Hand-over note: kiosk visit

The customer builds unattended coffee kiosks. They need a six-axis collaborative arm with a cup gripper to take a paper cup to the coffee spout and the milk, tilt it for the pattern, and set it down at the hatch. They plan 1,500 arms a year.

What it must do:
- Hold a 350 ml paper cup: 90 mm rim, 60 mm foot, about 105 mm high.
- Carry 2.5 kg at the gripping point at any reach, for later recipes.
- Serve points up to 700 mm from the centre of its mounting, spread over 300° around it, with the cup upright and gripped 100 to 300 mm above the counter.
- Move the cup at up to 1 m/s, never faster, because customers reach in.
- Repeat within ±0.1 mm.
- Stop when it touches someone. Stops are category 1 to IEC 60204-1. In a power cut neither arm nor cup may drop.
- Run 12 hours a day, about 300 cups.

What it fits:
- Counter: four M6 threads on a 110 mm circle, in a free area 150 mm square, not counting the supply plug.
- Other tools must fit later: ISO 9409-1-50-4-M6 face.
- Supply: 48 V DC, 500 W, from a control box under the counter.

Steam, milk and coffee reach it, and staff wipe it with wet cloths. No cables may hang along the arm. One fitter lifts it into place, so they ask for 13 kg with the gripper. Their technicians must be able to change failed joint electronics without uncoupling the arm.

Cost to make: €3,000 at most, gripper included. We build small automation machines. The tooling budget covers a dozen hard dies and moulds in all, and assembly is by bench fitters with hand tools and small presses.

**Design reasoning**

**1. How long the links must be**

The hardest point is a cup gripped 300 mm up and 700 mm out, with the wrist hanging over it. I put the shoulder axis 142 mm above the counter and use links of 275 and 240 mm. Wrist 1 then stands 106 mm above the fingers, at 406 mm, which is 264 mm above the shoulder. The links reach √(515² − 264²) = 442 mm outward. With the wrist's 102 mm side offset that is 454 mm, and the gripper adds 276 mm: 730 mm. Links totalling 450 mm would give 654 mm in this attitude.

**2. What the shoulder must hold**

Stretched level, the fingers are 0.81 m from the shoulder. The payload asks 2.5 × 9.81 × 0.81 = 20 N m, and the arm's own weight an estimated 39 N m. That makes 59 N m. By the same estimate the elbow takes 28 N m and wrist 1 takes 10 N m.

**3. Six joints from two modules**

Six tailored joints would multiply dies and spares. A single size fails both ways:
- The small motor gives 0.25 × 101 = 25 N m, too little for the shoulder.
- The large gear, motor and brake weigh 1.41 kg against 0.66 kg. Three at the wrist add 2.3 kg at 0.5 m or more, at least 11 N m, and take the shoulder past its 64 N m rating.

So joints 1 to 3 share a 99 mm module and joints 4 to 6 an 80 mm one. An in-line wrist would need forks or belts of its own. An offset wrist lets the same small module serve three times.

**4. Gear and motor**

A planetary gear with 3 arcminutes of play moves the cup 0.7 mm at 0.81 m. Strain-wave gears avoid that, and they come with a crossed-roller output bearing. I hold the flexspline and take the output from the circular spline, so 100:1 becomes 101:1.

| | Joints 1–3 | Joints 4–6 |
|---|---|---|
| Gear size | 20 | 14 |
| Motor | 0.9 N m, 3,000 rpm | 0.25 N m, 4,000 rpm |
| Rated / peak | 64 / 100 N m | 14 / 36 N m |
| Speed | 178°/s | 237°/s |

At 72% efficiency the large motor gives 0.9 × 101 × 0.72 = 65 N m. 178°/s makes 1 m/s already at 0.32 m radius; farther out the controller limits speed. Lifting the stretched payload at 1 m/s takes 59 × 1.23 / 0.72 = 101 W at the motor's shaft, well inside 500 W. A 19-bit output encoder resolves 0.01 mm at full reach.

**5. Standing still without power**

Each joint's motor has a spring-applied brake. The shoulder's holds 1.2 × 101 = 121 N m, twice the load. The supply is split into three rails:
- the motor rail feeds only the bridges;
- the safe rail feeds the brakes and gate drivers;
- the logic rail is never cut.

On a stop the drives ramp down and close the brakes. Delayed contacts cut the first two rails 0.4 s later.

An overheated winding could start a fire in the unattended kiosk, and the drives' current limits don't feel its heat. So each phase has a thermistor, and the three are wired in series to the drive board. At 120 °C, 35 °C under what class F windings bear, or if a wire breaks, the controller stops the whole arm in the same way. With only its own drive off, a loaded joint would drop.

Contact is sensed from motor current. Six joint torque sensors would feel lighter touches, but the €3,000 aim rules them out.

**6. Wires through the middle**

300° of travel needs no slip rings. Each motor shaft is hollow, and a steel tube with a 10 mm bore turns inside it with the output. Three 2.2 mm wires twist in that tube between a rubber grip and a cable tie, ±175° at most joints. The larger harness plug is about 7 × 4.8 mm, 8.5 mm across corners, so finished harness sections pull through. The drive board lies under the cap with all its plugs on top.

**7. Housings and their slanted caps**

Each housing is a tee: a drum for the module and a branch to the next link. At 4,500 a year of each size, die-cast A380 pays. Milling a large one from a solid block would start with about 3.4 kg of aluminium. Three slides form the openings, with 1.1 to 1.7° of draft, and the seats are then milled.

On the large housing the branch root rises to 114 mm, so a level seam low enough to expose the board at 107 mm would cut into it. A 20° slant passes over the root at about 116 mm and drops to 80 mm opposite.

**8. Couplings under a band**

An outside bolted flange would add diameter and catch milk. Instead a 9 mm spigot enters each socket, held by ten radial M3 screws (eight from the forearm outward), clocked by a 3 mm pin and covered by a silicone band. The shoulder brake's 121 N m at 44 mm radius is 2.75 kN, or 275 N a screw and 55 MPa on 5 mm², without counting the pin. At the upper arm's end the same torque acts as bending, and the worst screw sees twice that, 110 MPa.

**9. Arm tubes**

Cast tubes would need two more dies and use up the tooling budget. I turn both from 6061 tube and bore them to a 2.5 mm wall at the waist for mass. There the upper arm, 88 mm across, sees 59 N m / 13,960 mm³ = 4 MPa in bending. The elbow is a quarter bend that cannot be turned, so it is die-cast.

**10. Holding a paper cup**

The rim rests on two curved steel fingers with coned rubber pads. A 24 V gear motor turns an M5 screw, whose nut swings two levers by 21°. At half torque the nut pulls about 110 N. Each lever gets 55 N at 16 mm from its pivot, and the pad is 75 mm away: 55 × 16 / 75 = 12 N. The thread locks itself, so the cup stays held without current. A pneumatic gripper would need a compressor in the kiosk.

**11. Keeping milk out**

Rubber V-rings wipe the 3 mm joint seams, foam seals the caps, and a silicone wiper closes the gripper's window round the levers while they are shut. Shaft seals keep gear grease from the motor and brake.

**Making**
- Die-cast A380, milled and painted: base, elbow, both housings.
- Injection-moulded PC-ABS: both caps, gripper cover.
- Moulded NBR: seam rings, finger pads. This makes ten hard tools in all.
- Turned 6061: flanges, adapter plates, motor housings, encoder plates, arm tubes, tool parts, gripper plate and frame.
- Turned and ground: 42CrMo4 motor shafts, stainless 420 centre tubes.
- 7075 for the gripper base and levers; brass for the nut.
- Laser-cut: 5052 cable plates, stainless 304 fingers.
- Cut from sheet or sleeve: gaskets, wiper, bands.
- FR4, etched and surface-mounted: drive boards, tool board.
- Bought: gears, frameless motors, brakes, encoders, bearings, seals, connectors, gripper motor.

**Assembly**
1. Bond stator and rotor. Build each motor as a closed cartridge with its brake and encoder heads.
2. Slide the cartridge into its housing from the output end; add the gear, its long screws, the output flange with its tube, and the board.
3. Build outward from the base, leading each harness section up the next branch before its coupling closes.
4. Plug in, fit cable plates, draw the ties tight, fit caps.
5. Close the tool flange with its board and plate, fit the finished gripper, then calibrate.

To change a board: remove cap, tie, cable plate and short standoffs, then unplug it.

**Check against the brief**
- Cup: met for the stated cup's size, as the fingers curve at 87 mm across, between its 84 mm wall and its 90 mm rim; holding it through quick moves is to be tested. The pads are coned to it, so another shape needs other pads.
- 2.5 kg at any reach: not shown yet. The shoulder takes 59 of 64 N m. That is only 8% in hand for continuous holding, and 39 N m of it is an estimate. The parts must be weighed and the sum redone; above 64 N m, the arm must get lighter or the large gear and motor stronger. The output bearings' tilting load and the gripper under 2.5 kg are to be tested.
- 700 mm reach: met, 730 mm at the worst height. 300° around: met, 350°.
- 1 m/s, never faster: missed. The joints are fast enough, but the limit lies in the controller alone and is to be tested. The braking distance depends on it. Should it fail, the shoulder alone can swing the fingers at 3.11 rad/s × 0.81 m = 2.5 m/s, so a second, independent monitor must cut the safe rail without the usual delay: a failed controller may not ramp down, and in 0.4 s the fingers would travel 2.5 × 0.4 = 1 m. How soon it must act, and where it gets the joints' speeds without trusting the drive boards, is to be worked out. The model that follows doesn't have this monitor, and its release waits for it.
- ±0.1 mm: to be tested.
- Stop on contact: to be tested; current sensing is coarser than torque sensors.
- Category 1 stop: provided for in the rails, to be tested. The speed monitor's cut without delay would be a category 0 stop, though. Question to the buyer: is that allowed when the controller has failed? Power cut: met for holding, 121 against 59 N m, and the gripper screw locks. Caught moving down at 1 m/s with the payload, the arm runs on an estimated 5°, or 70 mm at the fingers; to be tested. That could crush a hand on the counter, so the controller brings the arm down slower there. How slowly is to be found by measuring run-on and contact force, and the release waits for that too.
- 12 hours, 300 cups: harness, wiper and seal life to be tested.
- Counter: met. Four 6.6 mm holes lie on the 110 mm circle. The foot is 128 mm across, of 150 mm, and the socket reaches 68 mm from the centre, of 75 mm.
- Tool face: met, with four M6 threads on a 50 mm circle, a 31.5 mm H7 recess, a 63 mm pilot and a 6 mm dowel hole.
- 48 V, 500 W: met for the lift above; combined moves to be tested.
- Splashes and wiping: to be tested.
- No cables along the arm: met. One short lead loops at the gripper and passes wrist 1 by an estimated 2.4 mm. As it flexes, that gap is to be tested through all the wrist's turns; if it touches, it needs a clip, which isn't in the model yet.
- 13 kg: missed, about 14.8 kg estimated. Gears, motors and brakes alone weigh 6.2 kg, so there is no cheap cure. Question to the buyer: may the fitter lift it in two parts and couple them on the counter, or is 14.8 kg allowed?
- Changing joint electronics: not met yet for the drive boards. They can be swapped from the cap, but a new board must be given its joint's zero again. The fixture for that needs the module off the arm, so a way to set the zero in place, such as copying a stored value, has to be worked out before release. The encoder heads lie deeper, on the plate under the board; changing them in place is to be tested. Missed for the thermistors: they sit in the windings, and a motor comes out only at its housing's output end, so a failed one means uncoupling the arm there. Question to the buyer: is that allowed for a motor's own sensors? If not, they must move to where they can be reached from the cap.
- €3,000: not costed. Quotes for the bought parts and the cost of making the others must be added up before release. Two module sizes, castings and no torque sensors serve it.
- Tooling: met, ten of twelve.
- Still open: the joints have no hard stops, so only the controller keeps the harness from overtwisting, and while an axis is freed and moved by hand it has just the brake to do so. Each joint needs a stop that leaves its full travel; the model has none yet. That the windings' thermistors stop the arm in time is to be tested.

design.py (build123d, millimetres) builds the pieces and their assembly, and ends with product, the parts list, where each made piece names the folder of its shop programs. Its other words: bodies: what moves as one, the first standing still; joins: how the copies of a body hold; joints: a tree, each at 0 in the pose drawn; loose: taken away before the rest moves; stops: copies that meet at the end of a range; loops: pins that close a linkage; couples: gears, screws, belts and cables; cables: drawn only; order: each copy with the way it comes from, and how far; show: about six seconds of the product at work; stands: false if it is held, hung or bolted down; mounted: what a wall, door or bench holds; along: threaded on before the wire is fixed; bends: pressed aside as the other moves; yearly: how many are made in a year; spec: the ratings, loads, sizes and flows of such a product; drives: what moves each axis; tools: tool points with their payload; unit: two parts of one bought reducer or screw; tolerances: datums, sizes and fits that matter, by piece. Part 1 of 3:

FILE: design.py
"""Six-axis collaborative arm with a cup gripper, for a coffee kiosk."""

import itertools
import math
from types import SimpleNamespace as Sizes

from build123d import *


# ---------------------------------------------------------------- links and pose
SHOULDER_HEIGHT, UPPER_ARM, FOREARM = 142, 275, 240
LEAN, ELBOW_BEND, WRIST_PITCH, WRIST_YAW = 15.5, 112, -2, 33  # degrees from the arm's zero; axes 1 and 6 stand at zero
SPANS = ((0, 175), (LEAN, 175), (-ELBOW_BEND, 150), (-WRIST_PITCH, 175), (WRIST_YAW, 175), (0, 180))  # where each axis stands, and how far it turns from its zero
HOUSING_MOVES = ("base", "shoulder")

# ---------------------------------------------------------------- fits and fasteners
EDGE = 0.5  # lead-in on pilots, seats and shaft ends
SLIP, EASE, BOND, SNUG, TIGHT = 0.015, 0.03, 0.02, 0.005, 0.015  # on the radius: pilots, spigots, bonded seats, bearing seats and the flexspline's pilot, press fits
PIN_GRIP = 0.02  # a hole that holds an m6 dowel is reamed this much under
STOCK = 0.6  # left on cast faces that are machined
PITCH = {2: 0.4, 2.5: 0.45, 3: 0.5, 4: 0.7, 5: 0.8, 6: 1}
CLEAR = {2: 2.4, 2.5: 2.9, 3: 3.4, 4: 4.5, 6: 6.6}
SINK_D, SINK_DROP = 7, 0.14  # countersink for ISO 10642 M3, and how far the head lies under its mouth
CORD, CORD_GROOVE_W, CORD_GROOVE_H, FACE_GROOVE_W = 1, 1.3, 0.8, 1.5  # O-rings, squeezed 20%

# ---------------------------------------------------------------- couplings: a spigot in a socket, radial screws under a band
GAP = 3  # the dark seam
SPIGOT_L, SPIGOT_WALL, FLANGE_WALL, SOCKET_WALL, COLLAR_STEP = 9, 5, 9.4, 3, 1.5
BAND_W, BAND_T, COUPLING_Z, COUPLING_TAP = 8.5, 1, 4.5, 6.5
BAND_STRETCH, RING_STRETCH = 0.4, 0.4  # bands and seam rings are drawn free, with bores under their seats
RING_FOOT_W, RING_FOOT_H = 2, 1.1  # the foot of a seam ring, which is of soft rubber, 50 Shore A, and greased
LIP_W, LIP_REACH, LIP_NOSE, LIP_FLAT, LIP = 0.95, 1, 0.5, 0.25, 0.2  # its lip, and how far that is folded back
COLLAR_BEVEL = 1.2  # keeps an output piece 1 clear of the housing that it turns against
DOWEL_D, DOWEL_L, DOWEL_OUT, DOWEL_SLOT, DOWEL_SLOT_L = 3, 8, 2.5, 3.02, 6.5  # a pin in each spigot finds a slot in its socket

# ---------------------------------------------------------------- joint modules; z runs from the output face to the cap
WEB, HAT_T, ADAPTER_T, FLANGE_T, RING_T, PILOT_L = 5, 4.5, 2, 4, 6, 2
REGISTER_L, REGISTER_WALL, REGISTER_GRIP = 5, 1.5, 0.01  # H6/n5: the adapter plate goes into the warmed motor housing with no play; tighter, it would swell the housing's pilot
ADAPTER_SCREWS, ADAPTER_SCREW_L, ADAPTER_SINK_D, ADAPTER_SINK_DROP = 4, 5, 4.7, 0.11  # ISO 10642 M2; they shut the motor, and the flexspline covers them
GEAR_ROOM, SPLINE_TAP = 0.3, 10.5
MOTOR_DOWEL_ANGLE, MOTOR_DOWEL_L, MOTOR_DOWEL_HOLE = 180, 10, 3.1  # clocks adapter plate, motor housing and joint housing
WAVE_Z, WAVE_L = 1, 10  # wave generator
SHAFT_BORE_R, SHAFT_END_R, JOURNAL_R, ROTOR_SEAT_R, SHAFT_COLLAR_R, SHAFT_FLAT = 7, 9.5, 10, 12, 13, 8.9
RING_NUT_D, RING_NUT_PITCH, RELIEF_R, RELIEF_W = 17, 0.75, 7.95, 1.3  # the motor encoder's ring is the shaft's nut
SEAL_Z, SEAL_R, SEAL_W, TRACK_R, SEAL_CONE = 19.5, 13, 4, 9.95, 15  # shaft seal 20 x 26 x 4; the front bearing passes its track untouched
TUBE_SEAL_R, TUBE_SEAL_W = 8, 3  # shaft seal 12 x 16 x 3, between motor shaft and centre tube
TUBE_BORE_R, TUBE_R, TUBE_SEAT_L, TUBE_FLAT = 5, 6, 4, 5.7
TUBE_NOSE_R, RUN_OUT_R = 5.5, 10  # the inner seal's lip rides up a cone, and out of the flat on an arc
TUBE_BEARING = Sizes(r=10.5, w=5, split_r=7.45)  # 6801
BRAKE_L, BRAKE_HUB_R, BRAKE_HUB_FLATS, ENCODER_T, ENCODER_RING_R, PLATE_T, PLATE_RIM_T = 12, 11.7, 22, 4.5, 12.5, 6, 3
OUTPUT_HUB_R, OUTPUT_HUB_L, HUB_SCREW_Z, HUB_SCREW_L, HUB_SCREW_ANGLE = 10, 7.4, 5.3, 4, 225  # the output encoder's ring has a set screw
HUB_ROOM = 0.1  # that ring is set clear of the tube bearing, which floats on the steel tube as the warm housing grows
HEAD_R, HEAD_L, HEAD_W, HEAD_SCREW_Y = 16.6, 7.2, 12, 4  # encoder read heads
WASHER_H = 0.8  # fitted height of the wave washer that preloads the motor bearings
POST_L, SHORT_POST_L, POST_STUD, POST_TAP, POST_ANGLES = 8, 7, 6, 5.5, (60, 180, 300)  # M3 standoffs
BOARD_T, BOARD_HOLE_R, NOTCH_W, NOTCH_DEPTH, LEAD_NOTCH_DEPTH = 1.6, 8, 15, 5.5, 2.5  # the harness plugs pass through the hole and the deep notch
CABLE_PLATE_T, CABLE_HUB_R, CABLE_ARM_W = 3, 18.5, 9.5
TIE_R, TIE_W, TIE_T, TIE_BITE, TIE_WINDOW_L, TIE_WINDOW_W = 6.5, 2.5, 1, 0.15, 5, 6  # the tie draws the harness against a bridge between two windows
PHASE_ANGLE, SIGNAL_ANGLE, OUTPUT_ANGLE, TUBE_PLUG_ANGLE = 270, 90, 180, 135  # where the leads run
LEAD_SLOT_W, LEAD_NOTCH_W, LEAD_BEND = 14, 10, 4.6  # leads are laid in with their plugs on, through open slots and notches
BUSH_L, BUSH_RIM_R, BUSH_RIM_T = 6, 7, 1  # a bush in each end of a centre tube
CAP_WALL, CAP_GAP, CAP_FLOOR, CAP_WELL_R, CAP_BOSS_R = 2.2, 1, 2, 3, 4.3
GASKET_T, GASKET_W, GASKET_INSET = 1.5, 3.2, 0.4  # foam in the cap's seam, squeezed by a third
PEG_D, PEG_HOLE, PEG_R, PEG_ANGLES = 2, 2.3, 12, (0, 225)  # two pegs find the cap's place in the cable plate


def module(**given):
    """The sizes of one joint module, with the levels and radii that follow from them."""
    s = Sizes(**given)
    s.band_r = s.end_r - BAND_T
    s.socket_r = s.band_r - SOCKET_WALL
    s.collar_r = s.socket_r + COLLAR_STEP
    s.flange_z = s.ring_z - FLANGE_T
    s.adapter_z = s.flange_z - ADAPTER_T
    s.hat_z = s.adapter_z - HAT_T
    s.race_z = s.ring_z + RING_T - 30  # under the heads of the M3 x 30 gear screws
    s.front_bearing_z = s.ring_z - 1 - s.bearing.w
    s.stator_z = s.ring_z + 1
    s.stack_z = s.stator_z + s.end_turns
    s.bulkhead_z = s.stack_z + s.stack + s.end_turns + 1
    s.rear_bearing_z = s.bulkhead_z + 1
    s.brake_z = s.rear_bearing_z + s.bearing.w
    s.plate_z = s.brake_z + BRAKE_L + ENCODER_T + 0.5
    s.plate_top = s.plate_z + PLATE_T
    s.board_z = s.plate_top + POST_L
    s.cable_plate_z = s.board_z + BOARD_T + SHORT_POST_L
    s.hub_z = s.plate_top + HUB_ROOM
    s.tube_end = s.hub_z + OUTPUT_HUB_L
    s.seat_r = s.bearing.r + SNUG
    s.register_r = s.stator_r + 1
    s.pocket_r = s.brake_r + 0.5
    s.post_r = (s.pocket_r + s.tail_r) / 2
    s.lead_r = s.board_r - 0.6
    s.header_r = s.lead_r - 2 * LEAD_BEND
    return s


LARGE = module(
    r=49.5, end_r=48, belly_z=60, length=125, crown=10, branch_z=60, branch_x=63, blend=6,  # outside
    seam_z=98, slant=20, cap_screw_r=38, cap_screws=(35, 135, 225, 325),
    couplers=10, ring_z=36, front_r=44.8, rear_r=44.3,
    gear_r=45, gear_screw_r=42, gear_screws=12, hat_r=37.8, race_r=37.2,  # strain wave size 20
    spline_r=35, spline_t=7.5, spline_screw_r=31, spline_screws=16, teeth_r=25.4, cord_r=27.5,
    stator_r=34, rotor_r=21, stack=19, end_turns=5.5, can_r=37, tail_r=35,
    bearing=Sizes(r=16, w=7, split_r=11.9), brake_r=27, brake_screw_r=24, board_r=41)  # 6804
SMALL = module(
    r=40, end_r=38.5, belly_z=45, length=108, crown=11, branch_z=48, branch_x=54, blend=5,  # outside
    seam_z=73, slant=27, cap_screw_r=28, cap_screws=(0, 120, 240),
    couplers=8, ring_z=31, front_r=35.8, rear_r=35.2,
    gear_r=35, gear_screw_r=32, gear_screws=8, hat_r=27.8, race_r=27.2,  # strain wave size 14
    spline_r=25, spline_t=6, spline_screw_r=22, spline_screws=8, teeth_r=17.8, cord_r=19,
    stator_r=25, rotor_r=15.5, stack=13, end_turns=4, can_r=28, tail_r=28,
    bearing=Sizes(r=13.5, w=4, split_r=11.3), brake_r=21, brake_screw_r=18, board_r=34)  # 6704
RATIO = 101  # a 100:1 gear whose flexspline is held
FRONT_DRAFT, REAR_DRAFT, BRANCH_DRAFT, CAST_FILLET = 1.7, 1.1, 1.5, 0.8

# ---------------------------------------------------------------- base, arms, elbow
FOOT_R, FOOT_H, FLARE_R, FLARE_Z, NECK_Z, BASE_WALL, DECK_T = 64, 19, 57, 36, 62, 4, 6
BASE_RIM = 3  # the bright rim of the base flange
BASE_H = SHOULDER_HEIGHT - LARGE.branch_z - BASE_RIM
BOLT_R, BOLT_WELL_R, BOLT_SEAT_Z, BOLT_BOSS_R, BASE_DOWEL_R, BASE_DOWEL_H = 55, 5.5, 7, 8.5, 60.5, 8  # PCD 110
DECK_BORE_R, DECK_SCREW_R, DECK_SCREWS, DECK_DOWEL_ANGLE, DECK_DOWEL_OUT = 34.5, 39, 8, -90, 3
HOOD_X, HOOD_Z, HOOD_R, HOOD_SPOT_R = 58, 40, 13, 10  # carries the supply socket
UPPER_WAIST_R, FORE_WAIST_R = 44, 35
ARM_EDGE = 0.3  # an arm's edge is broken where it stands open beside a seam ring
WAIST_WALL, ARM_LAND, ARM_RAMP = 2.5, 3, 25  # the arms are bored out between their spigots
ELBOW_X, ELBOW_WALL = 60, 3.2
ELBOW_ROWS = ((0, 48), (15, 47.7), (30, 46.5), (45, 44.3), (60, 41.6), (75, 39.3), (90, 38.5))  # angle round the bend, radius
UPPER_L = UPPER_ARM - 2 * LARGE.branch_x
FORE_L = FOREARM - ELBOW_X - SMALL.branch_x

# ---------------------------------------------------------------- tool flange; z runs out from the output face of joint 6, x is up
TOOL_R, TOOL_L, TOOL_BORE_R, TOOL_SEAT_R = 37, 44, 32.5, 33.5
TOOL_SCREW_ANGLES = range(0, 360, 60)
ISO_R, ISO_PILOT_H, ISO_BOLT_R, ISO_RECESS_R, ISO_RECESS_H, ISO_DOWEL_ANGLE = 31.5, 6.5, 25, 15.75, 6.5, 0  # ISO 9409-1-50-4-M6
ISO_DOWEL_ZONE = 0.02  # position of the dowel's holes from recess and pilot, so that any gripper plate goes on any flange
TOOL_FACE_Z = TOOL_L + ISO_PILOT_H
KEY_ANGLE, KEY_OUT, KEYWAY_DEPTH = 270, 1.2, 2.4  # a pin in the tool plate finds a blind keyway in the tool housing
PORT_Z, PORT_SEAT_R, SOCKET_ANGLE, BUTTON_ANGLE, PORT_SPOT_D = 25.5, 36, 36, 130, 15
ELL_R, ELL_NUT_H, ELL_H, ELL_OUTLET_Z, ELL_OUTLET_L, ELL_TURN = 7.5, 11, 24, 19, 15, 150  # the angled plug of the gripper's lead
TOOL_LEAD_D, TOOL_LEAD_BEND, TOOL_LEAD_SLANT = 3.5, 11, 35  # plug and lead swing clear of wrist 1
TOOL_PLATE_Z = TOOL_L - SPIGOT_L
TOOL_BOARD_R, TOOL_BOARD_SCREW_R, TOOL_BOARD_ANGLES, SPACER_L = 23.5, 19.5, (90, 210, 330), 3
TOOL_BOARD_Z = TOOL_PLATE_Z - SPACER_L

# ---------------------------------------------------------------- gripper, in the frame of the tool flange
SKIRT_R, SKIRT_Z, NOSE_R, NOSE_Z, COVER_END_Z, COVER_EDGE, COVER_WALL, COVER_DRAFT = 34.3, 75, 29.6, 83, 166, 5, 2.4, 1
COVER_Z, GROMMET_Z, GROMMET_ANGLE, GROMMET_HOLE = 47, 67, 80, 10
GRIP_PLATE_R, GRIP_PLATE_T, GRIP_BORE_R = 31, 10, 11  # the plate stays on the arm
GRIP_PILOT_R = ISO_RECESS_R - EASE  # the play of its pilot takes up the position of the dowel's holes
GRIP_BASE_R, GRIP_BASE_W, GRIP_BASE_T, GRIP_SPIGOT_L, GRIP_SPIGOT_BORE_R = 30, 23, 8.5, 14, 7
GRIP_DISH_R, GRIP_DISH_H = 15, 4  # room for the gripper's lead
GRIP_BASE_Z = TOOL_FACE_Z + GRIP_PLATE_T
LOCK_ANGLES, LOCK_D, LOCK_L, LOCK_TIP_D, LOCK_WELL = (180, 270), 6, 16, 1.5, 6  # two cone-point screws hold the gripper; the cover's hole for the lower one is its drain
LOCK_SINK, LOCK_PILOT, LOCK_DRAW = 8, 2.5, 0.3  # their seats lie this far off their axes, so that the cones draw the base down on the plate
LOCK_Z = TOOL_FACE_Z + GRIP_PLATE_T / 2 - LOCK_DRAW
PILLAR_L, PILLAR_X, PILLAR_Y, COVER_SCREW_X = 55, 19.5, 7.5, 18
GRIP_X = -4  # the fingers lie this far under the tool axis
FRAME_R, FRAME_FLOOR, FRAME_WELL, LEVER_H, LEVER_PLAY = 25.5, 5.2, 5.5, 15, 0.1
FRAME_Z = GRIP_BASE_Z + GRIP_BASE_T + PILLAR_L
FRAME_END_Z = COVER_END_Z - COVER_WALL
PIVOT_Y, PIVOT_Z, PIVOT_D, PIVOT_SPOT_X, PIVOT_L = 16, 153, 4, 17, 35
OVERTRAVEL = 0.8  # shut on the cup, the nut stands this far off the frame's floor, so that the pads take the motor's pull
NUT_Z = FRAME_Z + FRAME_FLOOR + OVERTRAVEL
NUT_L, NUT_W, NUT_BLOCK_L, NUT_NOSE_T, NUT_TAP, NUT_PIN_Z, NUT_PIN_D, STROKE = 14.8, 10, 10, 7, 14, 150, 3, 6
MOTOR_R, MOTOR_L, MOTOR_SCREW_Y, LEAD_SCREW_L = 12.5, 44, 8.5, 18.5
ARM_T, ARM_R, HUB_R, STEM_Y, STEM_T, STEM_KNEE, STEM_END_Z = 3.8, 3.6, 4.5, 7, 5, 7, 177  # levers
WINDOW_W, WIPER_W, WIPER_L, WIPER_T, WIPER_SEAT, WIPER_SLIT = 28, 20.6, 36, 1, 0.8, 1  # the wiper shuts the window round the levers
FINGER_R, FINGER_T, FINGER_BEND, FINGER_FROM, FINGER_TO, FINGER_TIP_R = 43.5, 2.5, 2.5, 18, 170, 4
FINGER_ROOT_Z, FINGER_SCREW_Z, FINGER_SCREW_X = 167, 172, 3.75
PAD_H, PAD_SPAN, PAD_SQUEEZE = 13, 100, 0.3
CUP_Z, CUP_H, CUP_RIM_R, CUP_TOP_R, CUP_FOOT_R, CUP_BEAD, CUP_WALL = 228, 104, 45, 42, 30, 1.8, 0.5

# ---------------------------------------------------------------- connectors
SIGNAL_PLUG, PLUG_NOSE, PLUG_GRIP = (4, 8, 4), 3, 2.5  # length, width and height of upright headers; their plugs' depth and grip
BRAKE_Y, COUNT_Y, OUTPUT_Y, PHASE_PITCH = -5, 0, 5, 3.5  # where the leads lie in their notches
BUS_L, BUS_H, BUS_HEADER_L, BUS_NOSE, BUS_WALL = 14, 6, 9, 5, 0.6  # a flat header with its plug in it; each plug passes a centre tube
POWER, SIGNAL = (Sizes(w=w, y=y, mated=BUS_L, header=BUS_HEADER_L, nose=BUS_NOSE) for w, y in ((8.2, -3.2), (6.2, 4.2)))  # the two headers of the harness lie side by side
PHASES = Sizes(w=13, y=0, mated=18, header=10, nose=6)  # the motor's header lies flat too, with its plug toward the board's edge
BUS_R, DROP_INSET, PLUG_BEND = 26, 1.5, 8  # the harness drops through the board's notch, a bend away from its plugs
TOOL_PLUG_R, TOOL_PLUG_ANGLES, TOOL_BUS_R, TOOL_BUS_ANGLE = 14, (20, 160), 14, 270
GRIP_PLUG, GRIP_PLUG_OUT = (4, 8, 7), 2  # in the gear motor's end; it passes the grommet's hole
PLUG_FIT = 0.03  # the friction lock: a plug is this much wider than its pocket
WIRE_D, WIRE_BEND, WIRE_GATHER, WIRE_WAVE = 2.2, 12, 14, 1.8  # the three wires are gathered into a trefoil, which lies in a slack wave in each centre tube
TREFOIL_R, BRIDGE_W = WIRE_D / math.sqrt(3), 2 * WIRE_D
TREFOIL_ANGLES = (150, 270, 30)  # motor rail, 0 V and signal cable; the outer two lie against the cable plate
TREFOIL_DROP = (WIRE_D + TREFOIL_R) / 2  # from the cable plate to the middle of the three

UP = (Align.CENTER, Align.CENTER, Align.MIN)


# ================================================================ sketching helpers
def tan(degrees):
    return math.tan(math.radians(degrees))


def polar(r, degrees, z=0):
    return r * math.cos(math.radians(degrees)), r * math.sin(math.radians(degrees)), z


def spaced(count):
    """Angles of a screw ring, half a step off the x axis."""
    return [360 * (k + 0.5) / count for k in range(count)]


def round_about(r, angles, z=0):
    return [polar(r, a, z) for a in angles]


def radial(r, angle, z):
    """A place on a round wall, its z pointing outward."""
    return Rot(0, 0, angle) * Pos(r, 0, z) * Rot(0, 90, 0)


def broken(corners):
    """The corners (r, z) of an outline; a third number chamfers that corner."""
    points = []
    for k, (r, z, *edge) in enumerate(corners):
        for other in (corners[k - 1], corners[(k + 1) % len(corners)]) if edge else ():
            share = edge[0] / math.dist((r, z), other[:2])
            points.append((r + (other[0] - r) * share, z + (other[1] - z) * share))
        if not edge:
            points.append((r, z))
    return points


def section(corners):
    """The half section of a round piece, to revolve about z."""
    with BuildSketch(Plane.XZ) as half:
        Polygon(*broken(corners), align=None)
    return half.sketch


def ring_section(inner, outer, low, high, edge=0):
    return section([(r, z, edge) if edge and r else (r, z) for r, z in ((inner, low), (outer, low), (outer, high), (inner, high))])


def tap_drill_depth(size, depth):
    return depth + 4 * PITCH[size]


def blind_thread(size, depth):
    """Cuts a tapped hole, and the drilled hole under it, at each current place."""
    Hole(size / 2, depth)
    Hole((size - PITCH[size]) / 2, tap_drill_depth(size, depth))


def socket_screws(s, count=None):
    """Places of the radial screws round a socket whose mouth lies at z = 0 and faces +z."""
    return [radial(s.band_r, a, -COUPLING_Z) for a in spaced(count or s.couplers)]


def coupling_dowel(s, angle=0, z=-COUPLING_Z):
    """The place of a spigot's pin, at its inner end."""
    return radial(s.socket_r + DOWEL_OUT - DOWEL_L, angle, z)


def dowel_hole(depth=None):
    """Cuts the reamed hole that holds a clocking pin, at each current place."""
    Hole((DOWEL_D - PIN_GRIP) / 2, depth)


def cut_socket(s, mouth):
    """Faces and bores a cast socket, steps it for its band, slots it for the spigot's pin and drills its screw ring."""
    with BuildPart(mode=Mode.PRIVATE) as cutter:
        revolve(section([(0, -SPIGOT_L - 1), (s.socket_r, -SPIGOT_L - 1), (s.socket_r, 0, EDGE), (s.band_r, 0), (s.band_r, -BAND_W),
                         (s.r + 2, -BAND_W), (s.r + 2, 2), (0, 2)]))
        with Locations((s.socket_r + SOCKET_WALL / 2, 0, -DOWEL_SLOT_L)):
            Box(SOCKET_WALL + 1, DOWEL_SLOT, DOWEL_SLOT_L + 1, align=UP)
    add(cutter.part.moved(mouth), mode=Mode.SUBTRACT)
    with Locations(*(mouth * place for place in socket_screws(s))):
        CounterSinkHole(CLEAR[3] / 2, SINK_D / 2, SOCKET_WALL + 1, 90)


def cast_socket(s, mouth):
    """The end of a branch as cast, with its stock."""
    with BuildPart() as end:
        with Locations(mouth * Pos(0, 0, -BAND_W)):
            Cylinder(s.end_r - 0.3, BAND_W + STOCK, align=UP)
    return end.part


def socket_core(s, mouth, depth):
    """The tapered core that forms a socket from its mouth inward."""
    r = s.socket_r - STOCK + 0.1
    with BuildPart() as core:
        revolve(section([(0, -depth), (r - depth * tan(BRANCH_DRAFT), -depth), (r + 2 * tan(BRANCH_DRAFT), 2), (0, 2)]))
    return core.part.moved(mouth)


# ================================================================ joint housings and caps
def drum_r(s, z):
    """Radius of the slightly barrelled drum."""
    return s.r - (s.r - s.end_r) * ((z - s.belly_z) / (s.belly_z - GAP)) ** 2


def branch(s):
    """The mouth of a housing's side branch, its z pointing outward."""
    return Location(Plane((s.branch_x, 0, s.branch_z), x_dir=(0, 0, 1), z_dir=(1, 0, 0)))


def seam_plane(s, gap=0):
    """The slanted rim of a housing, or a plane that stands a gap off it; its x rises along the slant."""
    return Plane((0, 0, s.seam_z + gap / math.cos(math.radians(s.slant))), x_dir=(1, 0, tan(s.slant)), z_dir=(-tan(s.slant), 0, 1))


def drum(s, wall=0, start=GAP):
    """The skin of housing and cap together, or the room inside it."""
    top = s.length - wall
    with BuildPart() as body:
        with BuildSketch(Plane.XZ):
            with BuildLine():
                side = ThreePointArc(*((drum_r(s, z) - wall, z) for z in (start, s.belly_z, top)))
                Polyline(side @ 1, (0, top), (0, start), side @ 0)
            make_face()
        revolve(revolution_arc=360)
        fillet(body.edges().group_by(Axis.Z)[-1], s.crown - wall)
    return body.part.rotate(Axis.Z, 180)


def branch_root(s, spokes=48, steps=8):
    """The flared root of the side branch, lofted from the branch's circle until it sinks into the drum."""
    rings = [[] for _ in range(steps + 1)]
    for k in range(spokes):
        across, along, _ = polar(1, 90 + 360 * k / spokes)
        y, z = s.end_r * across, s.branch_z + s.end_r * along
        meets = math.asin(y / drum_r(s, z))
        turn = meets + across * (math.pi / 2 - abs(meets)) * (0.2 + 0.3 * across ** 2)
        toe_z = z + along * s.blend * (1 + 1.5 * across ** 2)
        toe_r = drum_r(s, toe_z) - 0.08
        start = Vector(s.branch_x - BAND_W, y, z)
        corner = Vector((toe_r - y * math.sin(turn)) / math.cos(turn), y, z)
        toe = Vector(toe_r * math.cos(turn), toe_r * math.sin(turn), toe_z)
        for i, ring in enumerate(rings):
            t = i / steps
            ring.append(start * (1 - t) ** 2 + corner * 2 * t * (1 - t) + toe * t * t)
    heel = [Vector(-20, (p.Y) / 2, (p.Z + s.branch_z) / 2) for p in rings[0]]
    wires = [Wire([Edge.make_spline(ring, periodic=True, parameters=list(range(spokes + 1)))]) for ring in (*rings, heel)]
    flare, back = Shell.make_loft(wires[:-1]), Shell.make_loft(wires[-2:], ruled=True)
    return Solid(Shell([Face(wires[0]), *flare.faces(), *back.faces(), Face(wires[-1])])).fix()


def housing_skin(s):
    """The tee as cast, before it is cored."""
    with BuildPart() as tee:
        add(drum(s))
        add(branch_root(s))
        add(cast_socket(s, branch(s)))
        split(bisect_by=seam_plane(s), keep=Keep.BOTTOM)
    return tee.part


def housing_cores(s):
    """The three cores of a tee: from the output end, from the cap end, and through the branch."""
    face, back, hole = s.ring_z - STOCK, s.ring_z + RING_T, s.can_r - STOCK
    with BuildPart() as front:
        revolve(section([(0, -5), (s.front_r + (face + 5) * tan(FRONT_DRAFT), -5), (s.front_r, face), (hole, face), (hole - 0.4, back), (0, back)]))
        fillet([e for e in front.edges().filter_by(GeomType.CIRCLE) if abs(e.radius - s.front_r) < 0.01], CAST_FILLET)
    with BuildPart() as rear:
        revolve(section([(0, back), (s.rear_r, back), (s.rear_r + (s.length - back) * tan(REAR_DRAFT), s.length), (0, s.length)]))
        fillet(rear.edges().group_by(Axis.Z)[0], CAST_FILLET)
    with BuildPart() as side:
        add(socket_core(s, branch(s), s.branch_x - 5))
        Cylinder(min(s.front_r, s.rear_r) - CAST_FILLET - 0.1, 2 * s.length, mode=Mode.SUBTRACT)
        with Locations((0, 0, face)):  # leaves metal round the gear screws
            Cylinder(s.gear_screw_r + 3.2, back - face, align=UP, mode=Mode.SUBTRACT)
    return front.part, rear.part, side.part


def housing(s):
    with BuildPart() as tee:
        add(housing_skin(s))
        for core in housing_cores(s):
            add(core, mode=Mode.SUBTRACT)
        # room for the gear, seat, pilot and pin hole for the motor housing, and the ring of gear screws
        revolve(section([(0, GAP), (s.gear_r + GEAR_ROOM, GAP), (s.gear_r + GEAR_ROOM, s.ring_z), (s.can_r, s.ring_z, EDGE),
                         (s.can_r, s.ring_z + RING_T + 0.5), (0, s.ring_z + RING_T + 0.5)]), mode=Mode.SUBTRACT)
        with Locations(*round_about(s.gear_screw_r, spaced(s.gear_screws), s.ring_z + RING_T / 2)):
            Hole(3 / 2, RING_T / 2 + 0.5)
        with Locations(polar(s.gear_screw_r, MOTOR_DOWEL_ANGLE, s.ring_z + RING_T / 2)):
            Hole(MOTOR_DOWEL_HOLE / 2, RING_T / 2 + 0.5)
        cut_socket(s, branch(s))
    return tee.part


def make_large_housing():
    return housing(LARGE)


def make_small_housing():
    return housing(SMALL)


def cap_boss_z(s):
    return s.cable_plate_z + CABLE_PLATE_T


def cap_skin(s):
    with BuildPart() as skin:
        add(drum(s))
        split(bisect_by=seam_plane(s, CAP_GAP), keep=Keep.TOP)
    return skin.part


def cap_room(s):
    """The room under a cap, round its screw bosses."""
    with BuildPart() as room:
        add(drum(s, CAP_WALL))
        with Locations(*round_about(s.cap_screw_r, s.cap_screws, cap_boss_z(s))):
            Cone(CAP_BOSS_R, CAP_BOSS_R + 0.2, 8, align=UP, mode=Mode.SUBTRACT)
        fillet([e for e in room.edges(Select.NEW) if e.center().Z > cap_boss_z(s) + 0.5], 0.5)
        with Locations(*round_about(PEG_R, PEG_ANGLES, s.cable_plate_z)):
            Cone(PEG_D / 2 - 0.1, PEG_D / 2 + 0.1, 8, align=UP, mode=Mode.SUBTRACT)
        fillet(room.edges(Select.NEW), 0.5)
    return room.part


def cap_wells(s):
    """The sunk screw holes of a cap."""
    floor = cap_boss_z(s) + CAP_FLOOR
    with BuildPart() as well:
        revolve(section([(0, cap_boss_z(s) - 1), (CLEAR[3] / 2, cap_boss_z(s) - 1), (CLEAR[3] / 2, floor), (CAP_WELL_R, floor), (CAP_WELL_R + 0.15, s.length + 1), (0, s.length + 1)]))
    return [well.part.moved(Location(at)) for at in round_about(s.cap_screw_r, s.cap_screws)]


def cap(s):
    with BuildPart() as shell:
        add(cap_skin(s))
        add(cap_room(s), mode=Mode.SUBTRACT)
        add(cap_wells(s), mode=Mode.SUBTRACT)
    return shell.part


def make_large_cap():
    return cap(LARGE)


def make_small_cap():
    return cap(SMALL)


def gasket_oval(s):
    """Where the slanted seam cuts the drum: the shift of its middle along the slant, and its half axes."""
    high, low = (drum_r(s, s.seam_z + side * s.r * tan(s.slant)) for side in (1, -1))
    slope = math.cos(math.radians(s.slant))
    return (high - low) / 2 / slope, (high + low) / 2 / slope - GASKET_INSET, drum_r(s, s.seam_z) - GASKET_INSET


def cap_gasket(s):
    _, long, short = gasket_oval(s)
    with BuildPart() as gasket:
        with BuildSketch():
            Ellipse(long, short)
            Ellipse(long - GASKET_W, short - GASKET_W, mode=Mode.SUBTRACT)
        extrude(amount=GASKET_T)
    return gasket.part


def make_large_cap_gasket():
    return cap_gasket(LARGE)


def make_small_cap_gasket():
    return cap_gasket(SMALL)


def seam_ring_outline(s):
    """A V-ring: a foot that grips its collar, and a lip that leans outward and wipes the middle of the face across the seam, 1 inside that face's edge."""
    bore, top = s.collar_r - RING_STRETCH, GAP + LIP
    shoulder = LIP_W + LIP_REACH * (1 - LIP_NOSE / (top - RING_FOOT_H))
    return [(bore + r, z) for r, z in ((0, 0), (RING_FOOT_W, 0), (RING_FOOT_W, RING_FOOT_H), (LIP_W, RING_FOOT_H), (shoulder, top - LIP_NOSE),
                                       (LIP_REACH + LIP_FLAT, top), (LIP_REACH, top), (0, RING_FOOT_H))]


def seam_ring(s):
    with BuildPart() as ring:
        revolve(section(seam_ring_outline(s)))
    return ring.part


def make_large_seam_ring():
    return seam_ring(LARGE)


def make_small_seam_ring():
    return seam_ring(SMALL)


def band(s):
    with BuildPart() as strip:
        revolve(ring_section(s.band_r - BAND_STRETCH, s.end_r, -BAND_W, 0))
    return strip.part


def make_large_band():
    return band(LARGE)


def make_small_band():
    return band(SMALL)


# ================================================================ base, arms and elbow
def bell(wall=0, bottom=0, top=BASE_H):
    """The flared body of the base, or the room inside it."""
    neck, foot, lean = LARGE.end_r - wall, FOOT_R - wall, 1.5 if wall else 1
    drop = wall * 0.45
    with BuildPart() as body:
        with BuildSketch(Plane.XZ):
            with BuildLine():
                knee = (foot - FOOT_H * tan(lean), FOOT_H)
                throat = (neck + (BASE_H - NECK_Z) * tan(lean), NECK_Z)
                flare = (FLARE_R - wall * 0.9, FLARE_Z - drop)
                Polyline(throat, (neck + (BASE_H - top) * tan(lean), top), (0, top), (0, bottom), (foot - bottom * tan(lean), bottom), knee)
                TangentArc(knee, flare, tangent=(-tan(lean), 1))
                TangentArc(throat, flare, tangent=(tan(lean), -1))
            make_face()
        revolve()
    return body.part


def hood(wall, face_x, bottom):
    """The hood over the supply socket: an arch that leans in for draft."""
    r = HOOD_R - wall
    with BuildPart() as arch:
        with BuildSketch(Plane.YZ.offset(-face_x - 2)):
            with BuildLine():
                spread = r + (HOOD_Z - bottom) * tan(3)
                Polyline((-r, HOOD_Z), (-spread, bottom), (spread, bottom), (r, HOOD_Z))
                ThreePointArc((r, HOOD_Z), (0, HOOD_Z + r), (-r, HOOD_Z))
            make_face()
        extrude(amount=25)
        split(bisect_by=Plane((-face_x, 0, HOOD_Z + r), z_dir=(1, 0, -tan(1.5))), keep=Keep.TOP)
    return arch.part


def bolt_places(z=0):
    return round_about(BOLT_R, spaced(4), z)


def base_skin():
    """The base as cast, before it is cored from below."""
    with BuildPart() as well:
        Cone(BOLT_WELL_R, BOLT_WELL_R + 1.1, 55, align=UP)
        fillet(well.edges().group_by(Axis.Z)[0], 0.5)
    with BuildPart() as base:
        add(bell(bottom=-STOCK, top=BASE_H + STOCK))
        add(hood(0, HOOD_X + 0.3, FOOT_H))
        with Locations(*bolt_places(BOLT_SEAT_Z)):
            add(well.part, mode=Mode.SUBTRACT)
    return base.part


def base_core():
    with BuildPart() as core:
        add(bell(BASE_WALL, -2, BASE_H - DECK_T))
        fillet(core.edges().group_by(Axis.Z)[-1], 1.5)
        with Locations((-HOOD_X, 0, HOOD_Z - HOOD_SPOT_R - 0.5)):  # keeps metal under the socket's thread
            Box(10, 18, HOOD_SPOT_R, align=UP, mode=Mode.SUBTRACT)
        add(hood(BASE_WALL - 0.5, HOOD_X - 5, FOOT_H))
        with Locations((0, 0, BASE_H - DECK_T)):
            Cone(DECK_BORE_R - STOCK, DECK_BORE_R - STOCK - 0.4, DECK_T + 2, align=UP)
        with Locations(*bolt_places(-3)):
            Cone(BOLT_BOSS_R, BOLT_BOSS_R + 1.6, 60, align=UP, mode=Mode.SUBTRACT)
        with Locations(*round_about(BASE_DOWEL_R, (90, 270), -3)):
            Cone(2.9, 3.7, 40, align=UP, mode=Mode.SUBTRACT)
    return core.part


def make_base():
    with BuildPart() as base:
        add(base_skin())
        add(base_core(), mode=Mode.SUBTRACT)
        split(bisect_by=Plane.XY, keep=Keep.TOP)
        revolve(section([(0, BASE_H - DECK_T - 1), (DECK_BORE_R, BASE_H - DECK_T - 1), (DECK_BORE_R, BASE_H, EDGE), (FOOT_R, BASE_H), (FOOT_R, BASE_H + 2), (0, BASE_H + 2)]), mode=Mode.SUBTRACT)
        with Locations(*round_about(DECK_SCREW_R, spaced(DECK_SCREWS), BASE_H)):
            Hole(CLEAR[4] / 2, DECK_T + 1)
        with Locations(polar(DECK_SCREW_R, DECK_DOWEL_ANGLE, BASE_H)):  # clocks axis 1
            Hole(DOWEL_SLOT / 2, DECK_T + 1)
        with Locations(*bolt_places()):
            Hole(CLEAR[6] / 2, BOLT_SEAT_Z + 1)
        with Locations(*round_about(BASE_DOWEL_R, (90, 270))):  # dowel holes
            Hole(3 / 2, BASE_DOWEL_H)
        with Locations(radial(HOOD_X, 180, HOOD_Z)):  # M16 x 1 for the supply socket
            Cylinder(HOOD_SPOT_R, 3, align=UP, mode=Mode.SUBTRACT)
            Hole(16 / 2, 8)
    return base.part


def arm_bore(s, length, waist_r):
    """The inside of an arm between its spigots."""
    bore, wide = s.socket_r - SPIGOT_WALL, waist_r - WAIST_WALL
    ramp = ARM_LAND + (wide - bore) / tan(ARM_RAMP)
    return [(bore, length - ARM_LAND), (wide, length - ramp), (wide, ramp), (bore, ARM_LAND)]


def arm_pins(length, far_angle):
    """Angle and level of the pin in each spigot."""
    return (0, -COUPLING_Z), (far_angle, length + COUPLING_Z)


def arm_tube(s, length, waist_r, collar, far_angle):
    """A waisted tube with a spigot at each end, and a collar for a seam ring if it has one."""
    bore, spigot = s.socket_r - SPIGOT_WALL, s.socket_r - EASE
    end = [(bore, -SPIGOT_L), (spigot - EDGE, -SPIGOT_L), (spigot, -SPIGOT_L + EDGE), (spigot, 0)]
    end += [(s.collar_r, 0), (s.collar_r, collar), (s.end_r - ARM_EDGE, collar), (s.end_r, collar + ARM_EDGE)] if collar else [(s.end_r, 0)]
    with BuildPart() as tube:
        with BuildSketch(Plane.XZ):
            with BuildLine():
                far = [(r, length - z) for r, z in end]
                Polyline(*far[::-1], *arm_bore(s, length, waist_r), *end)
                ThreePointArc(end[-1], (waist_r, length / 2), far[-1])
            make_face()
        revolve()
        with Locations(*(radial(spigot, a, z) for a in spaced(s.couplers) for z in (-COUPLING_Z, length + COUPLING_Z))):
            Hole(3 / 2, SPIGOT_WALL + 1)
        with Locations(*(radial(spigot, a, z) for a, z in arm_pins(length, far_angle))):
            dowel_hole(SPIGOT_WALL + 1)
    return tube.part


UPPER_TUBE, FORE_TUBE = (LARGE, UPPER_L, UPPER_WAIST_R, GAP, 0), (SMALL, FORE_L, FORE_WAIST_R, 0, 180)


def make_upper_arm():
    return arm_tube(*UPPER_TUBE)


def make_forearm():
    return arm_tube(*FORE_TUBE)


ELBOW_MOUTHS = ((LARGE, Location()), (SMALL, Location(Plane((ELBOW_X, 0, -LARGE.branch_x), x_dir=(0, 0, 1), z_dir=(1, 0, 0)))))


def elbow_bend(wall=0):
    """The quarter bend between the elbow's two sockets, or the room inside it."""
    reach, drop = ELBOW_X - BAND_W, LARGE.branch_x - BAND_W
    with BuildPart() as bend:
        for angle, r in ELBOW_ROWS:
            c, s, _ = polar(1, angle)
            with BuildSketch(Plane((reach * (1 - c), 0, -BAND_W - drop * s), x_dir=(c, 0, s), z_dir=(s, 0, -c))):
                Circle(r - wall)
        loft()
    return bend.part


def elbow_skin():
    with BuildPart() as skin:
        add(elbow_bend())
        for s, mouth in ELBOW_MOUTHS:
            add(cast_socket(s, mouth))
    return skin.part


def elbow_cores():
    """Two straight cores, each rounded off to the outside of the bend."""
    cores = []
    for s, mouth in ELBOW_MOUTHS:
        with BuildPart() as room:
            add(elbow_bend(ELBOW_WALL))
            add(cast_socket(s, mouth * Pos(0, 0, 0)))
            with Locations(mouth):
                Cylinder(s.end_r - 1, 3, align=UP)
        with BuildPart() as core:
            add(socket_core(s, mouth, 100))
            add(room.part, mode=Mode.INTERSECT)
        cores.append(core.part)
    return cores


def make_elbow():
    with BuildPart() as elbow:
        add(elbow_skin())
        for core in elbow_cores():
            add(core, mode=Mode.SUBTRACT)
        for s, mouth in ELBOW_MOUTHS:
            cut_socket(s, mouth)
    return elbow.part


# ================================================================ turned parts of a joint module
def gear_side(s):
    """What every output piece has toward the gear: collar, pilot for the circular spline, floor and tube seat."""
    return [(s.collar_r, GAP, COLLAR_BEVEL), (s.spline_r + SLIP, GAP, EDGE), (s.spline_r + SLIP, 0), (TUBE_R, 0, 0.3), (TUBE_R, -TUBE_SEAT_L),
            (TUBE_BORE_R, -TUBE_SEAT_L), (TUBE_BORE_R, -WEB, 0.3)]


def cut_gear_side(s):
    """The ring of spline screws, and inside it the groove of the O-ring that keeps the gear's grease from their holes."""
    revolve(ring_section(s.cord_r - FACE_GROOVE_W / 2, s.cord_r + FACE_GROOVE_W / 2, -CORD_GROOVE_H, 0), mode=Mode.SUBTRACT)
    with Locations(*round_about(s.spline_screw_r, spaced(s.spline_screws), -WEB / 2)):
        Hole(CLEAR[3] / 2, WEB / 2)


def output_flange_outline(s):
    bore, spigot = s.socket_r - FLANGE_WALL, s.socket_r - EASE
    return [*gear_side(s), (bore, -WEB), (bore, -SPIGOT_L, EDGE), (spigot, -SPIGOT_L, EDGE), (spigot, 0), (s.collar_r, 0)]


def output_flange(s):
    with BuildPart() as flange:
        revolve(section(output_flange_outline(s)))
        cut_gear_side(s)
        with Locations(*(radial(s.socket_r - EASE, a, -COUPLING_Z) for a in spaced(s.couplers))):
            blind_thread(3, COUPLING_TAP)
        with Locations(radial(s.socket_r - EASE, 0, -COUPLING_Z)):
            dowel_hole(COUPLING_TAP)
    return flange.part


def make_large_output_flange():
    return output_flange(LARGE)


def make_small_output_flange():
    return output_flange(SMALL)


def base_flange_outline():
    s = LARGE
    return [*gear_side(s), (DECK_BORE_R - SLIP, -WEB, EDGE), (DECK_BORE_R - SLIP, -BASE_RIM), (s.end_r, -BASE_RIM, 0.3), (s.end_r, 0, 0.3), (s.collar_r, 0)]


def make_base_flange():
    with BuildPart() as flange:
        revolve(section(base_flange_outline()))
        cut_gear_side(LARGE)
        with Locations(*round_about(DECK_SCREW_R, spaced(DECK_SCREWS))):
            Hole(4 / 2)
        with Locations((DECK_SCREW_R, 0)):
            dowel_hole()
    return flange.part


def tube_seats(s):
    """The ground lengths of a centre tube: where it is bonded in its flange; the inner seal's track, the bearing's seat and the lead-in cone."""
    bonded, ground = TUBE_R - BOND, TUBE_R - SNUG
    return [(bonded, -TUBE_SEAT_L), (bonded, 0)], [(ground, 0), (ground, s.tube_end - (ground - TUBE_NOSE_R) / tan(SEAL_CONE)), (TUBE_NOSE_R, s.tube_end)]


def centre_tube_outline(s):
    """It is a push fit in its bearing, and draws out with the flange."""
    (foot, step), ground = tube_seats(s)
    return [(TUBE_BORE_R, -TUBE_SEAT_L, 0.3), (*foot, 0.3), step, *ground, (TUBE_BORE_R, s.tube_end, 0.2)]


def tube_flat_z(s):
    return s.plate_top + HUB_SCREW_Z - 1.5


def centre_tube(s):
    with BuildPart() as tube:
        revolve(section(centre_tube_outline(s)))
        with BuildSketch(Plane.XZ):
            with Locations((TUBE_FLAT + RUN_OUT_R, tube_flat_z(s) + OUTPUT_HUB_L / 2)):
                SlotCenterToCenter(OUTPUT_HUB_L, 2 * RUN_OUT_R, rotation=90)
        extrude(amount=TUBE_R, both=True, mode=Mode.SUBTRACT)
    return tube.part


def make_large_centre_tube():
    return centre_tube(LARGE)


def make_small_centre_tube():
    return centre_tube(SMALL)


def adapter_outline(s):
    """The motor's front end shield. The front bearing slides in its seat, against a wave washer; with the play
    of both bearing seats and of the flexspline's pilot, the wave generator lies within 0.02 of the gear's axis."""
    nose, floor, mouth, rim = s.hat_z + 1, s.front_bearing_z - WASHER_H, s.front_bearing_z + s.bearing.w, s.flange_z + REGISTER_L
    hub, pilot, register, dish = s.bearing.r + 2, s.hat_r - SNUG, s.register_r + REGISTER_GRIP, s.register_r - REGISTER_WALL
    return [(SEAL_R, SEAL_Z, 0.3), (hub, SEAL_Z, 0.3), (hub, nose), (pilot, nose, EDGE), (pilot, s.adapter_z), (s.gear_r, s.adapter_z, 0.3), (s.gear_r, s.flange_z, 0.3),
            (register, s.flange_z), (register, rim, EDGE), (dish, rim, 0.3), (dish, mouth), (s.seat_r, mouth, 0.3),
            (s.seat_r, floor), (JOURNAL_R + 1, floor), (JOURNAL_R + 1, SEAL_Z + SEAL_W), (SEAL_R, SEAL_Z + SEAL_W)]


def adapter_screws(s, z):
    """Each lies midway between two gear screws."""
    return round_about(s.gear_screw_r, [360 / s.gear_screws + 360 * k / ADAPTER_SCREWS for k in range(ADAPTER_SCREWS)], z)


def adapter_groove(s):
    return s.hat_r - CORD_GROOVE_H, s.hat_r, s.adapter_z - 0.8 - CORD_GROOVE_W, s.adapter_z - 0.8


def adapter_plate(s):
    with BuildPart() as plate:
        revolve(section(adapter_outline(s)))
        revolve(ring_section(*adapter_groove(s)), mode=Mode.SUBTRACT)
        with Locations(*round_about(s.gear_screw_r, spaced(s.gear_screws), s.adapter_z)):
            Hole(CLEAR[3] / 2)
        with Locations(polar(s.gear_screw_r, MOTOR_DOWEL_ANGLE, s.adapter_z)):
            Hole(MOTOR_DOWEL_HOLE / 2)
        with Locations(*(Pos(at) * Rot(180, 0, 0) for at in adapter_screws(s, s.adapter_z))):
            CounterSinkHole(CLEAR[2] / 2, ADAPTER_SINK_D / 2, ADAPTER_T + 1, 90)
    return plate.part


def make_large_adapter_plate():
    return adapter_plate(LARGE)


def make_small_adapter_plate():
    return adapter_plate(SMALL)


def can_end(s):
    return s.plate_top - PLATE_RIM_T


def motor_housing_outline(s):
    """The rear bearing locates the shaft: its outer ring lies between a lip and the brake's magnet, which has a pilot of its own."""
    step, bore, stack_end, lip = s.flange_z + REGISTER_L + EDGE, s.stator_r + BOND, s.stack_z + s.stack, s.bearing.r - 1.2
    can, tail, pilot = s.can_r - 0.2, s.tail_r - 0.2, s.brake_r + SLIP
    taper = [(can, s.bulkhead_z + 2), (tail, s.bulkhead_z + 2 + can - tail)] if tail < can else []
    return [(bore, step, EDGE), (s.register_r, step), (s.register_r, s.flange_z, 0.3), (s.gear_r, s.flange_z, 0.3), (s.gear_r, s.ring_z, EDGE),
            (s.can_r - SLIP, s.ring_z), (s.can_r - SLIP, s.ring_z + RING_T + 1), (can, s.ring_z + RING_T + 2), *taper, (tail, can_end(s), EDGE), (s.pocket_r, can_end(s), EDGE),
            (s.pocket_r, s.brake_z + PILOT_L + EDGE), (pilot, s.brake_z + PILOT_L), (pilot, s.brake_z), (s.seat_r, s.brake_z, 0.3), (s.seat_r, s.rear_bearing_z),
            (lip, s.rear_bearing_z), (lip, s.bulkhead_z), (s.stator_r - 0.5, s.bulkhead_z), (s.stator_r - 0.5, stack_end), (bore, stack_end)]


def lead_slots(s):
    """Angle, radius of the round end and floor of the two slots in a motor housing; the motor's goes through the bulkhead."""
    end = s.bearing.r + 3 + LEAD_SLOT_W / 2
    return (PHASE_ANGLE, end, s.bulkhead_z - 0.5), (SIGNAL_ANGLE, end - 3, s.brake_z + PILOT_L + 1)


def cut_open_slot(angle, end, floor, width):
    """Cuts a round-ended slot that is open outward and rearward."""
    with BuildSketch(Plane.XY.offset(floor), mode=Mode.PRIVATE) as slot:
        SlotCenterPoint(polar(end + 15, angle)[:2], polar(end, angle)[:2], width)
    extrude(slot.sketch, 40, mode=Mode.SUBTRACT)

def motor_housing(s):
    with BuildPart() as can:
        revolve(section(motor_housing_outline(s)))
        with Locations(*round_about(s.gear_screw_r, spaced(s.gear_screws), s.ring_z)):
            Hole(CLEAR[3] / 2)
        with Locations(polar(s.gear_screw_r, MOTOR_DOWEL_ANGLE, s.ring_z)):
            dowel_hole()
        with Locations(*adapter_screws(s, s.ring_z)):
            Hole(2 / 2)
        with Locations(*round_about(s.brake_screw_r, POST_ANGLES, s.brake_z)):
            Hole(2.5 / 2, s.brake_z - s.bulkhead_z)
        with Locations(*round_about(s.post_r, POST_ANGLES, can_end(s))):
            blind_thread(3, POST_TAP)
        for slot in lead_slots(s):
            cut_open_slot(*slot, LEAD_SLOT_W)
    return can.part


def make_large_motor_housing():
    return motor_housing(LARGE)


def make_small_motor_housing():
    return motor_housing(SMALL)


def shaft_seats(s):
    """The ground lengths of the motor shaft: wave generator, seal and front bearing, each with its lead-in cone; rotor; rear bearing and brake hub."""
    wave, journal, rotor, hub = SHAFT_END_R + TIGHT, JOURNAL_R + SNUG, ROTOR_SEAT_R - BOND, SHAFT_END_R - SLIP
    cone, track_end = WAVE_Z + WAVE_L, SEAL_Z + SEAL_W + 1
    return ([(wave, WAVE_Z + EDGE), (wave, cone), (TRACK_R, cone + (TRACK_R - wave) / tan(SEAL_CONE)), (TRACK_R, track_end), (journal, track_end + 1), (journal, s.front_bearing_z + s.bearing.w)],
            [(rotor, s.stack_z), (rotor, s.stack_z + s.stack)],
            [(journal, s.rear_bearing_z), (journal, s.brake_z - 0.7), (journal - 0.2, s.brake_z - 0.2), (hub, s.brake_z - 0.2), (hub, shaft_relief(s)[2])])


def shaft_relief(s):
    """The groove at the end of the ring nut's thread, under the brake hub."""
    end = s.brake_z + BRAKE_L - 0.2
    return RELIEF_R, SHAFT_END_R, end - RELIEF_W, end


def shaft_outline(s, stock=0):
    front, rotor, rear = ([(r + stock, z) for r, z in seat] for seat in shaft_seats(s))
    shoulder, behind, end = s.bearing.split_r - 0.3, front[-1][1], s.plate_z - 0.5
    return [(front[0][0] - EDGE, WAVE_Z), *front, (shoulder, behind), (shoulder, behind + 1.5), (SHAFT_COLLAR_R, behind + 1.5), (SHAFT_COLLAR_R, s.stack_z),
            *rotor, (shoulder, rotor[-1][1]), (shoulder, s.rear_bearing_z), *rear, (RING_NUT_D / 2, rear[-1][1]), (RING_NUT_D / 2, end, EDGE), (SHAFT_BORE_R, end, 0.3),
            (SHAFT_BORE_R, WAVE_Z + TUBE_SEAL_W + EDGE), (TUBE_SEAL_R, WAVE_Z + TUBE_SEAL_W + EDGE), (TUBE_SEAL_R, WAVE_Z, 0.3)]


def shaft_flats(s):
    """From and to: a flat drives the wave generator, which stops on its end; another drives the brake's hub."""
    return (WAVE_Z, WAVE_Z + WAVE_L - 1), (s.brake_z + 1, s.brake_z + BRAKE_L)


def motor_shaft(s):
    with BuildPart() as shaft:
        revolve(section(shaft_outline(s)))
        revolve(ring_section(*shaft_relief(s)), mode=Mode.SUBTRACT)
        for low, high in shaft_flats(s):
            with Locations((SHAFT_FLAT + 1, 0, low)):
                Box(2, 10, high - low, align=UP, mode=Mode.SUBTRACT)
    return shaft.part


def make_large_motor_shaft():
    return motor_shaft(LARGE)


def make_small_motor_shaft():
    return motor_shaft(SMALL)


def encoder_plate_outline(s):
    lip, seat = TUBE_BEARING.r - 1.2, s.plate_top - TUBE_BEARING.w
    return [(lip, s.plate_z), (s.pocket_r - EASE, s.plate_z, EDGE), (s.pocket_r - EASE, can_end(s)), (s.tail_r - 0.2, can_end(s), 0.3), (s.tail_r - 0.2, s.plate_top, 0.3),
            (TUBE_BEARING.r - SNUG, s.plate_top, 0.3), (TUBE_BEARING.r - SNUG, seat), (lip, seat)]


def head_screws(angle, z):
    return [Rot(0, 0, angle) * Pos(HEAD_R, y, z) for y in (HEAD_SCREW_Y, -HEAD_SCREW_Y)]


def encoder_plate_holes(s):
    """Drill size and places of the holes through the encoder plate."""
    return {CLEAR[3]: round_about(s.post_r, POST_ANGLES, s.plate_top),
            CLEAR[2]: [tuple(place.position) for angle in (SIGNAL_ANGLE, OUTPUT_ANGLE) for place in head_screws(angle, s.plate_top)]}


def lead_notches(s):
    """The leads lie in these while the motor goes into its joint housing."""
    return [(angle, s.pocket_r + 0.3 + LEAD_NOTCH_W / 2, can_end(s) - 0.5) for angle in (PHASE_ANGLE, SIGNAL_ANGLE)]


def encoder_plate(s):
    with BuildPart() as plate:
        revolve(section(encoder_plate_outline(s)))
        for d, places in encoder_plate_holes(s).items():
            with Locations(*places):
                Hole(d / 2)
        for notch in lead_notches(s):
            cut_open_slot(*notch, LEAD_NOTCH_W)
    return plate.part


def make_large_encoder_plate():
    return encoder_plate(LARGE)


def make_small_encoder_plate():
    return encoder_plate(SMALL)


def drive_board(s):
    with BuildPart() as board:
        with BuildSketch():
            Circle(s.board_r)
            Circle(BOARD_HOLE_R, mode=Mode.SUBTRACT)
            with Locations((s.board_r, 0)):
                RectangleRounded(2 * NOTCH_DEPTH, NOTCH_W, 1.5, mode=Mode.SUBTRACT)
            with Locations(*(Rot(0, 0, angle) * Pos(s.board_r, 0) for angle in (PHASE_ANGLE, SIGNAL_ANGLE))):
                RectangleRounded(2 * LEAD_NOTCH_DEPTH, LEAD_SLOT_W, 1.2, mode=Mode.SUBTRACT)
            with Locations(*round_about(s.post_r, POST_ANGLES)):
                Circle(3.2 / 2, mode=Mode.SUBTRACT)
        extrude(amount=BOARD_T)
    return board.part


def make_large_drive_board():
    return drive_board(LARGE)


def make_small_drive_board():
    return drive_board(SMALL)


def cable_plate(s, drilled=True):
    """A spider over the board: the harness is tied to it, and it takes the cap's screws."""
    arms = [(s.post_r, a) for a in POST_ANGLES] + [(s.cap_screw_r, a) for a in s.cap_screws]
    with BuildPart() as plate:
        with BuildSketch() as outline:
            Circle(CABLE_HUB_R)
            for r, angle in arms:
                SlotCenterPoint(polar(r / 2, angle)[:2], polar(r, angle)[:2], CABLE_ARM_W)
            fillet([v for v in outline.vertices() if math.hypot(v.X, v.Y) < s.post_r - 1], 1)
            with Locations(*(Rot(0, 0, TUBE_PLUG_ANGLE) * Pos(TIE_R, side * (BRIDGE_W + TIE_WINDOW_W) / 2) for side in (1, -1))):
                RectangleRounded(TIE_WINDOW_L, TIE_WINDOW_W, 1, mode=Mode.SUBTRACT)
        extrude(amount=CABLE_PLATE_T)
        with Locations(*round_about(s.post_r, POST_ANGLES)):
            Hole(CLEAR[3] / 2)
        if drilled:
            with Locations(*round_about(PEG_R, PEG_ANGLES)):
                Hole(PEG_HOLE / 2)
            with Locations(*round_about(s.cap_screw_r, s.cap_screws)):
                Hole(3 / 2)
    return plate.part


def make_large_cable_plate():
    return cable_plate(LARGE)


def make_small_cable_plate():
    return cable_plate(SMALL)


# ================================================================ tool flange
def tool_housing_outline():
    return [*gear_side(SMALL), (TOOL_BORE_R, -WEB), (TOOL_BORE_R, -TOOL_PLATE_Z), (TOOL_SEAT_R, -TOOL_PLATE_Z), (TOOL_SEAT_R, -TOOL_L, EDGE),
            (TOOL_R, -TOOL_L, EDGE), (TOOL_R, 0), (SMALL.collar_r, 0)]


TOOL_PORTS = ((SOCKET_ANGLE, 10), (BUTTON_ANGLE, 12))  # angle and thread, both 0.75 pitch


def keyway():
    with BuildSketch(Plane.XY.offset(-TOOL_L)) as way_in:
        with Locations(Rot(0, 0, -KEY_ANGLE) * Pos(TOOL_SEAT_R, 0)):
            RectangleRounded(2 * KEYWAY_DEPTH, DOWEL_SLOT, 1.3)
    return way_in.sketch


def make_tool_housing():
    """Drawn in the frame of joint 6, like the other output pieces."""
    with BuildPart() as cup:
        revolve(section(tool_housing_outline()))
        cut_gear_side(SMALL)
        with Locations(*(radial(TOOL_R, -a, -TOOL_L + COUPLING_Z) for a in TOOL_SCREW_ANGLES)):
            CounterSinkHole(CLEAR[3] / 2, SINK_D / 2, 5, 90)
        extrude(keyway(), DOWEL_SLOT_L, mode=Mode.SUBTRACT)
        for angle, thread in TOOL_PORTS:
            with Locations(radial(PORT_SEAT_R, -angle, -PORT_Z)):
                Cylinder(PORT_SPOT_D / 2, 3, align=UP, mode=Mode.SUBTRACT)
                Hole(thread / 2, 6)
    return cup.part


def tool_plate_outline():
    floor = TOOL_FACE_Z - ISO_RECESS_H
    return [(0, TOOL_PLATE_Z), (TOOL_SEAT_R - EASE, TOOL_PLATE_Z, EDGE), (TOOL_SEAT_R - EASE, TOOL_L, 0.3), (ISO_R, TOOL_L), (ISO_R, TOOL_FACE_Z, EDGE),
            (ISO_RECESS_R, TOOL_FACE_Z, EDGE), (ISO_RECESS_R, floor), (0, floor)]


ISO_BOLT_ANGLES, TOOL_PLATE_TAP, ISO_DOWEL_H = spaced(4), 5.5, 7
